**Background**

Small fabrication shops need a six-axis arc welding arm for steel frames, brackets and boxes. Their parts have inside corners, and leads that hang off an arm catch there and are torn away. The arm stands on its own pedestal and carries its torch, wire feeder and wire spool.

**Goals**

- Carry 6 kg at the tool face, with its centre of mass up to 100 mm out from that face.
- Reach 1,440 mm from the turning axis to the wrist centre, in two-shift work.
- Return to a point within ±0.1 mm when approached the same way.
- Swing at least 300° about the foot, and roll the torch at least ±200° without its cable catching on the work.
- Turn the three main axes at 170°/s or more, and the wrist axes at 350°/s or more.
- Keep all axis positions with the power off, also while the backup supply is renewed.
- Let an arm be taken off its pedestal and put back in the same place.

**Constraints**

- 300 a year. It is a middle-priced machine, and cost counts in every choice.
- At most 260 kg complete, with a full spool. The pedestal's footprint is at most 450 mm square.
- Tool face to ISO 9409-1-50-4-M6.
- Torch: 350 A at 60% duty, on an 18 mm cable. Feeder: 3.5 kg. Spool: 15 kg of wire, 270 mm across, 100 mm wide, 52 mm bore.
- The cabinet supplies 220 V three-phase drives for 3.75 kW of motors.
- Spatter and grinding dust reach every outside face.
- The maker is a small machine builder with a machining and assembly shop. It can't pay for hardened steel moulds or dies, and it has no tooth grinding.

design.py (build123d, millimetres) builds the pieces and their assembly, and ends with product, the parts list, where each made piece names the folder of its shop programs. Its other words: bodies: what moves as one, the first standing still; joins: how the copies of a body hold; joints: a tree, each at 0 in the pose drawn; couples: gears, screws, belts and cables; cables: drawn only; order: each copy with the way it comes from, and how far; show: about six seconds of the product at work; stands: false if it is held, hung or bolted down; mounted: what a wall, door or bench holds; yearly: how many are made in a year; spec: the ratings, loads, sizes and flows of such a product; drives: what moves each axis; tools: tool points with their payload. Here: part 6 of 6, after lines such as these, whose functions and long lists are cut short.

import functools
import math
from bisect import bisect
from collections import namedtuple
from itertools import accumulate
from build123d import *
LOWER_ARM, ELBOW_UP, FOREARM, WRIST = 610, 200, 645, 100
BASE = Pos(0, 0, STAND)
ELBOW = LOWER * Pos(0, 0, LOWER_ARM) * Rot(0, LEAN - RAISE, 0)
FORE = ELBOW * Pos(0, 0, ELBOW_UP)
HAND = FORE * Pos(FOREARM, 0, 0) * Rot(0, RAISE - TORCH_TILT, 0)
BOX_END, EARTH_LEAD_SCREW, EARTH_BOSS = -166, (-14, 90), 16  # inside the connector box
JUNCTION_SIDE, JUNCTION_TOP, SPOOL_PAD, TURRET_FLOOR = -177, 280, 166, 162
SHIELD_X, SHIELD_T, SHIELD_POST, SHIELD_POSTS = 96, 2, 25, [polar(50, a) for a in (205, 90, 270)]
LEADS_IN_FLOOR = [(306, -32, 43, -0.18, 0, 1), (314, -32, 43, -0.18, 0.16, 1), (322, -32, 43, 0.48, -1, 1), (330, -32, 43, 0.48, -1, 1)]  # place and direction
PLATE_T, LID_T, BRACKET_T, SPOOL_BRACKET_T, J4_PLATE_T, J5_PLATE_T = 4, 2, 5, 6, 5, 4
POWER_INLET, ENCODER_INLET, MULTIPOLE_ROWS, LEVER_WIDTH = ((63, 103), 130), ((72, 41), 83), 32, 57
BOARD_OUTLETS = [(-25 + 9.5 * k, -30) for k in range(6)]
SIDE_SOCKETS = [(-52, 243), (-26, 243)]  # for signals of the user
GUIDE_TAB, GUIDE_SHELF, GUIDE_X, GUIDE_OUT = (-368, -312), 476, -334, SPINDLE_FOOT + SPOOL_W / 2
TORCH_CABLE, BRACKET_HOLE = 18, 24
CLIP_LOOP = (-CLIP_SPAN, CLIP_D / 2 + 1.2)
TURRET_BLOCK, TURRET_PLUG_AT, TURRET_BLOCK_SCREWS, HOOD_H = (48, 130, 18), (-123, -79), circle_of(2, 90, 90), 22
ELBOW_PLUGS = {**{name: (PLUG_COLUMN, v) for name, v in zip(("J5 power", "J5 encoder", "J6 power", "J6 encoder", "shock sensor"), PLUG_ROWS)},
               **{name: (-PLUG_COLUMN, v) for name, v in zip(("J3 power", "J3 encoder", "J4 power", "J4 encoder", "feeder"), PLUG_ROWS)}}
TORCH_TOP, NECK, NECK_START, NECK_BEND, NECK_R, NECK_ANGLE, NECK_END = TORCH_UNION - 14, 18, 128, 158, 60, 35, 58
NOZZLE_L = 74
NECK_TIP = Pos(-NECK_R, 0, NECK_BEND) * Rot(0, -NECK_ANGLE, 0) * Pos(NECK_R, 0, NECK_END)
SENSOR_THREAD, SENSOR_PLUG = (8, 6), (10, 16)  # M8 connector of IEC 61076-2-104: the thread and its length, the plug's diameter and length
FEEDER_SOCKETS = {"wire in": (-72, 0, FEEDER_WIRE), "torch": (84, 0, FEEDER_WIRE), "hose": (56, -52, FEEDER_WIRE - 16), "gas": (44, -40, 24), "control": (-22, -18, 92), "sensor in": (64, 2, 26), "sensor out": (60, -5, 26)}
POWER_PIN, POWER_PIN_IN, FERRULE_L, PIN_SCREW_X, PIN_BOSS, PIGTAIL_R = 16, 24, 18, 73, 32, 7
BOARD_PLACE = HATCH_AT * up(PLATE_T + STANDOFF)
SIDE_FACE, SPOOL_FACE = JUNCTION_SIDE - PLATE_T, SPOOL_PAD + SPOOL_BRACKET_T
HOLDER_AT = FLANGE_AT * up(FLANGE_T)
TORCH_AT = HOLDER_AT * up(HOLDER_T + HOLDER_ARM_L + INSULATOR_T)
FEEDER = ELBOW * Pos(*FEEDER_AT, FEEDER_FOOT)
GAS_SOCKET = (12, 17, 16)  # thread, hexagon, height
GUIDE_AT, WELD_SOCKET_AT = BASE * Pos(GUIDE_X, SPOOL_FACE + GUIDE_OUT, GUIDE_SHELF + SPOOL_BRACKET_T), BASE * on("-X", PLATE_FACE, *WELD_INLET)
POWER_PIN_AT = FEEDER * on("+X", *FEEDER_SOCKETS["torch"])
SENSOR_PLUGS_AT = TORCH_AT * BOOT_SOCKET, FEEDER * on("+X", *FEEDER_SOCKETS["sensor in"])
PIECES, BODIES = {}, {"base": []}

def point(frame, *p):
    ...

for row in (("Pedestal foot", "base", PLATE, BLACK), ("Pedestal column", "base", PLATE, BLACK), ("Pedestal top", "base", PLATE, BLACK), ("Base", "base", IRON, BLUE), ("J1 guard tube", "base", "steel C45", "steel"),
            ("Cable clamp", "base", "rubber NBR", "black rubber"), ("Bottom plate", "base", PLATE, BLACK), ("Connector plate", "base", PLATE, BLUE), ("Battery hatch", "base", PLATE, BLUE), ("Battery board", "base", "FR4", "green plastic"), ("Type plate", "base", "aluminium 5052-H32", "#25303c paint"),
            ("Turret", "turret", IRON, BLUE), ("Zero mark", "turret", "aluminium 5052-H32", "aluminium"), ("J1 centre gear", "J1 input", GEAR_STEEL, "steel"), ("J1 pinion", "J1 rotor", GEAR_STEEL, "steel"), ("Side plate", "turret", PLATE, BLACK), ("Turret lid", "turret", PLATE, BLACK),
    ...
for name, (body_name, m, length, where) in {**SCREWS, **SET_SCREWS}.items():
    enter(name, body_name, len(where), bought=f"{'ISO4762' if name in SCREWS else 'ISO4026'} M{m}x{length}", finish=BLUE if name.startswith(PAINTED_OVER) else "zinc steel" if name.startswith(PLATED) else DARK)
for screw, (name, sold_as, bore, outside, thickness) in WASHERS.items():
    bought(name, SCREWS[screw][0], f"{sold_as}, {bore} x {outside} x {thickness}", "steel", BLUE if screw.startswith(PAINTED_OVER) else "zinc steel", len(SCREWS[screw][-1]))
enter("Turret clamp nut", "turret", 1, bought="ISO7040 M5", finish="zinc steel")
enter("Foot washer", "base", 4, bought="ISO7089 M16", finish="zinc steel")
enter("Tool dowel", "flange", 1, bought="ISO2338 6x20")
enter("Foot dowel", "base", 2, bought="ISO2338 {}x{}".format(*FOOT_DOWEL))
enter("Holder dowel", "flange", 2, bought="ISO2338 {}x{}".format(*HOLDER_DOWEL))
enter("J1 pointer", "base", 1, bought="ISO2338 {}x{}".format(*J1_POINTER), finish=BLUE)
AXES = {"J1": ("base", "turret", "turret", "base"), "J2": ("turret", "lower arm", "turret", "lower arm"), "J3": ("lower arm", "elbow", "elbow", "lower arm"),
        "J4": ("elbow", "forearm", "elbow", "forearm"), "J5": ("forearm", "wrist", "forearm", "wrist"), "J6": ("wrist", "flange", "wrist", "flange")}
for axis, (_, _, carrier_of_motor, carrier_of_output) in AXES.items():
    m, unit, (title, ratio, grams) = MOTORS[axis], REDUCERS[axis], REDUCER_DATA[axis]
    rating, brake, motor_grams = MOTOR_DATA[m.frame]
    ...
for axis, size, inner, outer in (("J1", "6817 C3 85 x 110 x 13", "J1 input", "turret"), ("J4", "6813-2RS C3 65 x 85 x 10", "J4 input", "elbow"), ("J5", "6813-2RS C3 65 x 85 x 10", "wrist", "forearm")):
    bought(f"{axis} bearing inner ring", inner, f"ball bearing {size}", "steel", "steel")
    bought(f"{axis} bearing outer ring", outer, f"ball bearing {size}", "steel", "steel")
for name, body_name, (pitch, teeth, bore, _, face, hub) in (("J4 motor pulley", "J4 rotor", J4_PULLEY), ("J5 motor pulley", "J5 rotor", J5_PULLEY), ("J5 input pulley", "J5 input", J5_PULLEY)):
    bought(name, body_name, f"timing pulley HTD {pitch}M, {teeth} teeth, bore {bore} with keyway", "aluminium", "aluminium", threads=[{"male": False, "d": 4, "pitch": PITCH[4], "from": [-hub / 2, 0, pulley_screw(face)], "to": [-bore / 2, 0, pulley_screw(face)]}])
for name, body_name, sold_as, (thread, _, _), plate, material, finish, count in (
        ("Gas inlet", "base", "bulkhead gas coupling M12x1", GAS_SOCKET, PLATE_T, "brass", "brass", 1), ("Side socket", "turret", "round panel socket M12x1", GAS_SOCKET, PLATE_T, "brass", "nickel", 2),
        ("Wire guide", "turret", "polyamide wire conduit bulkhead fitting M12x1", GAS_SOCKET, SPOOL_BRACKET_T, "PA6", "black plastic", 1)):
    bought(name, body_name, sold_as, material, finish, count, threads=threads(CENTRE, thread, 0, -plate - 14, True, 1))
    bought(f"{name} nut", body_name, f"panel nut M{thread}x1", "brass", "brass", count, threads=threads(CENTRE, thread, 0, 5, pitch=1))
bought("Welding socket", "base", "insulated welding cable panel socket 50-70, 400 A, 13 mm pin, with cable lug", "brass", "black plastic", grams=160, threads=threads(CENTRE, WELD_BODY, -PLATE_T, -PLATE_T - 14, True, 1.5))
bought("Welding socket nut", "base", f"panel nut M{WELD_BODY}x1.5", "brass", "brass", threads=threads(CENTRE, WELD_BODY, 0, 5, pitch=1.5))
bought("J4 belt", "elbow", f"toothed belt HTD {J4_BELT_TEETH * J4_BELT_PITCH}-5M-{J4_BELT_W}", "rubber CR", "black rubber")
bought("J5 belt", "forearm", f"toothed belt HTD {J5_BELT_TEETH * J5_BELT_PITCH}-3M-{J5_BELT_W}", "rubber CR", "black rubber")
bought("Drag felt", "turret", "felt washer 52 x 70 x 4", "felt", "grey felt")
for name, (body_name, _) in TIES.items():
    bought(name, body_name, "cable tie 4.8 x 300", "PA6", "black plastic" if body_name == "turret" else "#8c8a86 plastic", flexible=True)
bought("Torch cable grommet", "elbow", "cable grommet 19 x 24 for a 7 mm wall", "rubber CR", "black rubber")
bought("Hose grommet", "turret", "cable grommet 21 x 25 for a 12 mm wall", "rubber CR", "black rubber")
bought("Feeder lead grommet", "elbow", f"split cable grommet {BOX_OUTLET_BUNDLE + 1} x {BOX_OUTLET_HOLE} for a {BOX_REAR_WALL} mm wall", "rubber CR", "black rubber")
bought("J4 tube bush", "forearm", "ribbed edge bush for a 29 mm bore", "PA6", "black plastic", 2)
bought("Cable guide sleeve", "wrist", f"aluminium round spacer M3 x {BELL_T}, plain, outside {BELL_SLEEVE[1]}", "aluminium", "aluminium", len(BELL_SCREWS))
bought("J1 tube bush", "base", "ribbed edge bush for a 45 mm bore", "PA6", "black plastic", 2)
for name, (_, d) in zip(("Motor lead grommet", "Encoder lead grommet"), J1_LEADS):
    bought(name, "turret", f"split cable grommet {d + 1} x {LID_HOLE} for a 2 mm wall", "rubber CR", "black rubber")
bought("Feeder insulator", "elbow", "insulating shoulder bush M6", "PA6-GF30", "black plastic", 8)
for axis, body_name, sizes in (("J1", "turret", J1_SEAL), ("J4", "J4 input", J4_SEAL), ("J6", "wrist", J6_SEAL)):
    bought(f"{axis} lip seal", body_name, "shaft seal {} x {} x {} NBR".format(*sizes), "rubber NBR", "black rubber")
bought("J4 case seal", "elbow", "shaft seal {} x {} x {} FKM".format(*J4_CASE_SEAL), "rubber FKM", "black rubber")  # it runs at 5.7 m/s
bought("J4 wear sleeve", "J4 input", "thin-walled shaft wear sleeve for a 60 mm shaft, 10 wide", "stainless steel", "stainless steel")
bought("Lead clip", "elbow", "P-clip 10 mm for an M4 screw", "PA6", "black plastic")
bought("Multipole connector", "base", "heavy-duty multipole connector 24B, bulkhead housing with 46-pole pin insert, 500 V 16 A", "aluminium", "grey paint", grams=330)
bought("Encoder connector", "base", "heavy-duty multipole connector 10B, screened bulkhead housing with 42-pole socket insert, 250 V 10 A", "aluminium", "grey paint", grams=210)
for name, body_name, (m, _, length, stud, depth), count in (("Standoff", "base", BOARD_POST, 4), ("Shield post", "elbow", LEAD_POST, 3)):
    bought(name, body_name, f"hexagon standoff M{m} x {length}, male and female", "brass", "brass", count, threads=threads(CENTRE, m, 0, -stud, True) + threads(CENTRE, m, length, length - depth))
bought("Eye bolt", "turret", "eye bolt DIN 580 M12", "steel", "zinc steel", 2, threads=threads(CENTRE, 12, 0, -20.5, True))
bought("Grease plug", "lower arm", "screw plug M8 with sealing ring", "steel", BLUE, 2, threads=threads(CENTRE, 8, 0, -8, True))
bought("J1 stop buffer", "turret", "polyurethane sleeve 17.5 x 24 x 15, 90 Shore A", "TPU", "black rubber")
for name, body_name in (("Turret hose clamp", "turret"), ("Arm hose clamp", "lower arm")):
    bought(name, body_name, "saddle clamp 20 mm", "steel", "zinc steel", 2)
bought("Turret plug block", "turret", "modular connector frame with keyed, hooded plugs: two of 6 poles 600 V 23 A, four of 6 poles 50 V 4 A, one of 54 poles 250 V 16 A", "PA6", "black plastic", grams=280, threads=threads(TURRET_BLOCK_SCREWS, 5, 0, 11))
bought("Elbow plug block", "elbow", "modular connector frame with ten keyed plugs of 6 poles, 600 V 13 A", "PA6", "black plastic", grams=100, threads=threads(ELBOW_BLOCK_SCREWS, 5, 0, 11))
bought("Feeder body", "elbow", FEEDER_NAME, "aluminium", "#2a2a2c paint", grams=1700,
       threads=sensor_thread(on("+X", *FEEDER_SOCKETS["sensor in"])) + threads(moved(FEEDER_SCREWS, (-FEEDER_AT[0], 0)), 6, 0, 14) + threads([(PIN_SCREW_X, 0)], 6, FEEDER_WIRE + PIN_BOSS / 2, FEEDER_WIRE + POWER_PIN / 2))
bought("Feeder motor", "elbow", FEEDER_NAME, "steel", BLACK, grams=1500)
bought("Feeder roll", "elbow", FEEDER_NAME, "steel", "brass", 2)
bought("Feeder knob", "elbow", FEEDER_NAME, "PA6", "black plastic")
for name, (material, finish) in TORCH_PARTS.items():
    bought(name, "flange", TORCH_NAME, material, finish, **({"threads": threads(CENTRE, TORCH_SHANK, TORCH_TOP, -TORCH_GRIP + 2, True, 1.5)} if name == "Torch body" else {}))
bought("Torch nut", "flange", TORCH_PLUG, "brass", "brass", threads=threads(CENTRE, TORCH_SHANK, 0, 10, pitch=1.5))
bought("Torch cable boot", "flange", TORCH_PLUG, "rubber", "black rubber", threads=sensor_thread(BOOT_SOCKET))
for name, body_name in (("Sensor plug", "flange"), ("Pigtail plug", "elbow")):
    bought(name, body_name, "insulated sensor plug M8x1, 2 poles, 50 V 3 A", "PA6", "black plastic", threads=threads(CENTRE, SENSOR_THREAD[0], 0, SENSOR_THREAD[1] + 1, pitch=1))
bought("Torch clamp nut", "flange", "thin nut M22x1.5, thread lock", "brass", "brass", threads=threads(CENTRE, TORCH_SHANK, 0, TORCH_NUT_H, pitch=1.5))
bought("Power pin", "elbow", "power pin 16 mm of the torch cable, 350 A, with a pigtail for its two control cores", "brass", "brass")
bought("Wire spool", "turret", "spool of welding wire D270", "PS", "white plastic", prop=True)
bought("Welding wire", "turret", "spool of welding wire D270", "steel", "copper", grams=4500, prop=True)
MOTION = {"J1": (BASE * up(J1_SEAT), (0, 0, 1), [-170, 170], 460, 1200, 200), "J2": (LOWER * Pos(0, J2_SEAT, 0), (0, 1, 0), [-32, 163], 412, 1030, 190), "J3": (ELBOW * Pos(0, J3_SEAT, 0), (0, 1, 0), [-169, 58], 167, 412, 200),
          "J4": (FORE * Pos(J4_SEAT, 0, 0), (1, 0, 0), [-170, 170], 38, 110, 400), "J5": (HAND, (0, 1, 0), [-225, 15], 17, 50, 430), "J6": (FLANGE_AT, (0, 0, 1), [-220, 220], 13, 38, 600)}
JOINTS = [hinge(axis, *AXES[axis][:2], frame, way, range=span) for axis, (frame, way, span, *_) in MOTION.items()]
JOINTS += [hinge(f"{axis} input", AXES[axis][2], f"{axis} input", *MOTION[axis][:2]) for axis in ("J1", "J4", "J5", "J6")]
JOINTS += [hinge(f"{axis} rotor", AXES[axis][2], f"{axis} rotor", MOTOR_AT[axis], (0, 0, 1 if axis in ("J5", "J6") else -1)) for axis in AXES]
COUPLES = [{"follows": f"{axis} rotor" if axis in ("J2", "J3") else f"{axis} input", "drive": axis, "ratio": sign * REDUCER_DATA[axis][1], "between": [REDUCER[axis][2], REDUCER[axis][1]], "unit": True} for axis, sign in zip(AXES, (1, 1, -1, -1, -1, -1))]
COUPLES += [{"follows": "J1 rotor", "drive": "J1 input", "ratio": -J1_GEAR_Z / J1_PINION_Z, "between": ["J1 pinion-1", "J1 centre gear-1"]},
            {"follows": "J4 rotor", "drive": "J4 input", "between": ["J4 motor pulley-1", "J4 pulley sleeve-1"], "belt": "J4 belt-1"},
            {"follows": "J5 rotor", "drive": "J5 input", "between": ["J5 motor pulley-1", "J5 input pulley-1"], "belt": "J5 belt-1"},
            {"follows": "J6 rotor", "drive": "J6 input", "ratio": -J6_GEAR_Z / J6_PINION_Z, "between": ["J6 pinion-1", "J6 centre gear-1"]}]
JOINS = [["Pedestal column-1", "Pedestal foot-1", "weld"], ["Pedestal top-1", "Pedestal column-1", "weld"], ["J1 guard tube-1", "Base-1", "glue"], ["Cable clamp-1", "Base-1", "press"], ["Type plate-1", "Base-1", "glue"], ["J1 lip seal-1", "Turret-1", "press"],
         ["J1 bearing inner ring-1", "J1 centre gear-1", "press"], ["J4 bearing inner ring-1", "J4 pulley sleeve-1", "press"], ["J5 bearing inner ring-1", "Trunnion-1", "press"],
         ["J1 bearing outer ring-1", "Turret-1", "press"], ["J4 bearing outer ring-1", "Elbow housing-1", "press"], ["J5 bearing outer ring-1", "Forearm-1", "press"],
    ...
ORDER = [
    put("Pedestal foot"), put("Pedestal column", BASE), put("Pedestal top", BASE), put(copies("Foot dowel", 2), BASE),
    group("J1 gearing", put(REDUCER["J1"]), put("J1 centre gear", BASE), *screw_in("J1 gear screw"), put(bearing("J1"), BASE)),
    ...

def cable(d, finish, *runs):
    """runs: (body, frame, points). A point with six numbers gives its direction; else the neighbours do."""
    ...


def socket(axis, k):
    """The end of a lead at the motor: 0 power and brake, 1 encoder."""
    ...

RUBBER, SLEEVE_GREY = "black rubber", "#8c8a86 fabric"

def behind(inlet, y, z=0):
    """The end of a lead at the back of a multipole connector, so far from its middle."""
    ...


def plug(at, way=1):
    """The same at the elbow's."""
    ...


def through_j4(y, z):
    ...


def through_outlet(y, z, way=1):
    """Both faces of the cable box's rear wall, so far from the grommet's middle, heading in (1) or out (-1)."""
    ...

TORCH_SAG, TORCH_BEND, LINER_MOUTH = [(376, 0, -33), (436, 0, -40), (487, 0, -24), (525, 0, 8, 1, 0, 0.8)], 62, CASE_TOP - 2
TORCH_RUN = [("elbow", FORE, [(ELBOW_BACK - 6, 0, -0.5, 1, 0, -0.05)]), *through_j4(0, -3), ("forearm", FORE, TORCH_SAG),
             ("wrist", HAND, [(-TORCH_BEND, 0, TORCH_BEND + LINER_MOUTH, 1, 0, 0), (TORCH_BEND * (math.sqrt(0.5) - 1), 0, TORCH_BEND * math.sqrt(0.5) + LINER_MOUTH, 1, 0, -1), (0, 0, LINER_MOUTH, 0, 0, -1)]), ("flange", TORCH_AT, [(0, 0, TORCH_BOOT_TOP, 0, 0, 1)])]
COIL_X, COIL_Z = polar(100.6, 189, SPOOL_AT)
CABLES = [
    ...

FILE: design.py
    cable(1.2, "copper", ("turret", BASE, [(COIL_X, SPOOL_FACE + GUIDE_OUT, COIL_Z, -0.16, 0, 1)]), ("turret", GUIDE_AT, [(0, 0, -SPOOL_BRACKET_T - 10, -0.1, 0, 1), (0, 0, GAS_SOCKET[2], 0, 0, 1)])),  # the wire, off its spool
    *[cable(4, RUBBER, ("turret", BASE, [(x, JUNCTION_SIDE + 15, z, -0.6, 1, 0), (-76, -152 - 2 * k, z + 5 * k), (-104, -157, 248 + 2 * k), (-118 - 10 * k, TURRET_PLUG_AT[1] - TURRET_BLOCK[1] / 2, 265, 0, 1, 0.6)])) for k, (x, z) in enumerate(SIDE_SOCKETS)],
    cable(TORCH_CABLE, RUBBER, ("elbow", POWER_PIN_AT, [(0, 0, FERRULE_L, 0, 0, 1)]), *TORCH_RUN),
    cable(26, RUBBER, ("forearm", FORE, [(306, 0, -9, 1, 0, -0.3), *TORCH_SAG])),  # the torch cable's conduit
    # The shock sensor: its lead to the boot; the two cores in the torch cable, and their pigtail
    cable(4, RUBBER, ("flange", TORCH_AT, [(16, 16, 36, 1, 1, -0.2), (31, 37, 19), (29, 43, -10)]), ("flange", SENSOR_PLUGS_AT[0], [(0, 0, SENSOR_PLUG[1], 0, 0, -1)])),
    cable(3, RUBBER, ("elbow", SENSOR_PLUGS_AT[1], [(0, 0, SENSOR_PLUG[1], 0, 0, 1)]), ("elbow", ELBOW, [(10, 2, 158), (14, 1, 168), (11, 0, 181), (14, 0, 190)]), ("elbow", POWER_PIN_AT, [(0, -PIGTAIL_R, FERRULE_L, 0, 0, 1)]), *TORCH_RUN),
    cable(3, RUBBER, ("elbow", FEEDER, [(*FEEDER_SOCKETS["sensor out"], 0, -1, 0)]),
          ("elbow", ELBOW, [(-3, -41, 158), (40, -73, 148), *through_outlet(-5, -1), (119, -95, 175), (115, -99, 223), plug(ELBOW_PLUGS["shock sensor"], -1)])),
    cable(8, "#8c8a86 rubber", ("flange", TORCH_AT, [(27, 11, 11, 1, 0, 0), (58, 12, 48), (54, 12, 92), (23, 10, 112, -1, 0, 0)])),
    cable(4, "green plastic", ("base", BASE, [behind(POWER_INLET, -45, -11), (-236, -6, 94), (-222, -67, 103), (-181, -70, 98), (BOX_END - 2.5, EARTH_LEAD_SCREW[0] - 5, EARTH_LEAD_SCREW[1], 0, 1, 0)])),  # earth, 4 mm2
]
for k, (u, v) in enumerate(BOARD_OUTLETS):  # a battery lead for each encoder, long enough for the hatch to come 90 mm out with the cells connected
    CABLES.append(cable(2.5, RUBBER, ("base", BASE, [behind(ENCODER_INLET, -24, 3 * k - 12), (-226, 30, 23 + 3 * k), (-198, -14, 21 + 3 * k), (-234, -94 + 7 * k, 25 + 3 * k)]), ("base", BOARD_PLACE, [(u + 1.25, v, 8, 0, 0, -1)])))
# The wrist's leads: the motor and its socket, the way through the duct, the place in the clip, the bow behind the shield, and the place in the J4 tube
WRIST_LEADS = [("J5", 0, [(122, -84, 192), (98, -64, 189)], (2, -2), [(77, -21, 190), (79, -11, 201)], (-8.5, 7)), ("J5", 1, [(121, -84, 199), (96, -68, 190)], (-2, -2), [(74, -20, 199), (77, -9, 205)], (-3, 10.5)),
               ("J6", 0, [(123, -82, 205), (94, -66, 195)], (-2, 2), [(75, -18, 206), (78, -4, 210)], (3, 10.5)), ("J6", 1, [(118, -85, 217), (96, -62, 196)], (2, 2), [(75, -12, 214), (78, 3, 211)], (8.5, 7))]
for k, (axis, lead, duct, (dx, dz), bow, in_tube) in enumerate(WRIST_LEADS):
    clipped = (SHIELD_X - CLIP_LOOP[1] + dx, SHIELD_POSTS[0][0], ELBOW_UP + SHIELD_POSTS[0][1] - CLIP_LOOP[0] + dz, 0, 1, 0)
    start = [("elbow", ELBOW, [plug(ELBOW_PLUGS[f"{axis} {('power', 'encoder')[lead]}"]), *duct, clipped, *bow]), *through_j4(*in_tube)]
    floor = LEADS_IN_FLOOR[k]
    if axis == "J5":
        CABLES.append(cable(4, RUBBER, *start, ("forearm", FORE, [(302 + 4 * k, -20, 20), floor, (296, -22 + 12 * lead, 60)]), socket(axis, lead)))
    else:
        CABLES.append(cable(4, RUBBER, *start, ("forearm", FORE, [(300 + 6 * k, -14, 20), floor, (320 + 6 * k, -56, 62), (380, -76, 52 + 6 * lead), (500, -80, 32 + 6 * lead), (600, -86, 8 + 6 * lead)]), ("wrist", HAND, [(-12, -84, 2 + 8 * lead)]), socket(axis, lead)))

product = {
    "name": "Six-axis arc welding robot arm",
    "yearly": 300,
    "pieces": PIECES,
    "bodies": BODIES,
    "joins": JOINS,
    "joints": JOINTS,
    "couples": COUPLES,
    "drives": [{"joint": axis, "by": [f"{axis} motor stator-1", f"{axis} motor rotor-1"], "rated": rated, "peak": peak, "speed": speed, "brake": True} for axis, (*_, rated, peak, speed) in MOTION.items()],
    "tools": [{"on": "Tool flange-1", "at": point(HOLDER_AT), "payload_kg": 6}],
    "cables": CABLES,
    "order": ORDER,
    "show": [{"move": {"J1": -32, "J2": 74, "J3": -22, "J5": -52, "J6": -112}, "seconds": 1.4},
             {"move": {"J1": 0, "J2": 62, "J3": -4, "J5": -58, "J6": 0}, "seconds": 1.1, "steady": True},
             {"move": {"J1": 32, "J2": 74, "J3": -22, "J5": -52, "J6": 112}, "seconds": 1.1, "steady": True},
             {"move": {"J1": 20, "J2": 66, "J3": -38, "J4": 70, "J5": -45, "J6": 40}, "seconds": 1.1},
             {"move": dict.fromkeys(AXES, 0), "seconds": 1.3}],
    "stands": False,
    "mounted": ["Pedestal foot-1"],
    "spec": {"grams": 225000, "volts": 220, "watts": 3750, "mates": [["Tool flange-1", "PCD 50"]],
             "loads": [{"on": "Feeder bracket-1", "newtons": 100}],  # the feeder of 3.5 kg at 2 g, and the pull of its hoses
             "flows": [{"of": "argon", "bar": 0.2, "in": point(TORCH_AT, 0, 0, TORCH_TOP + 2), "out": point(TORCH_AT * NECK_TIP, 6, 0, NOZZLE_L)}]},
}
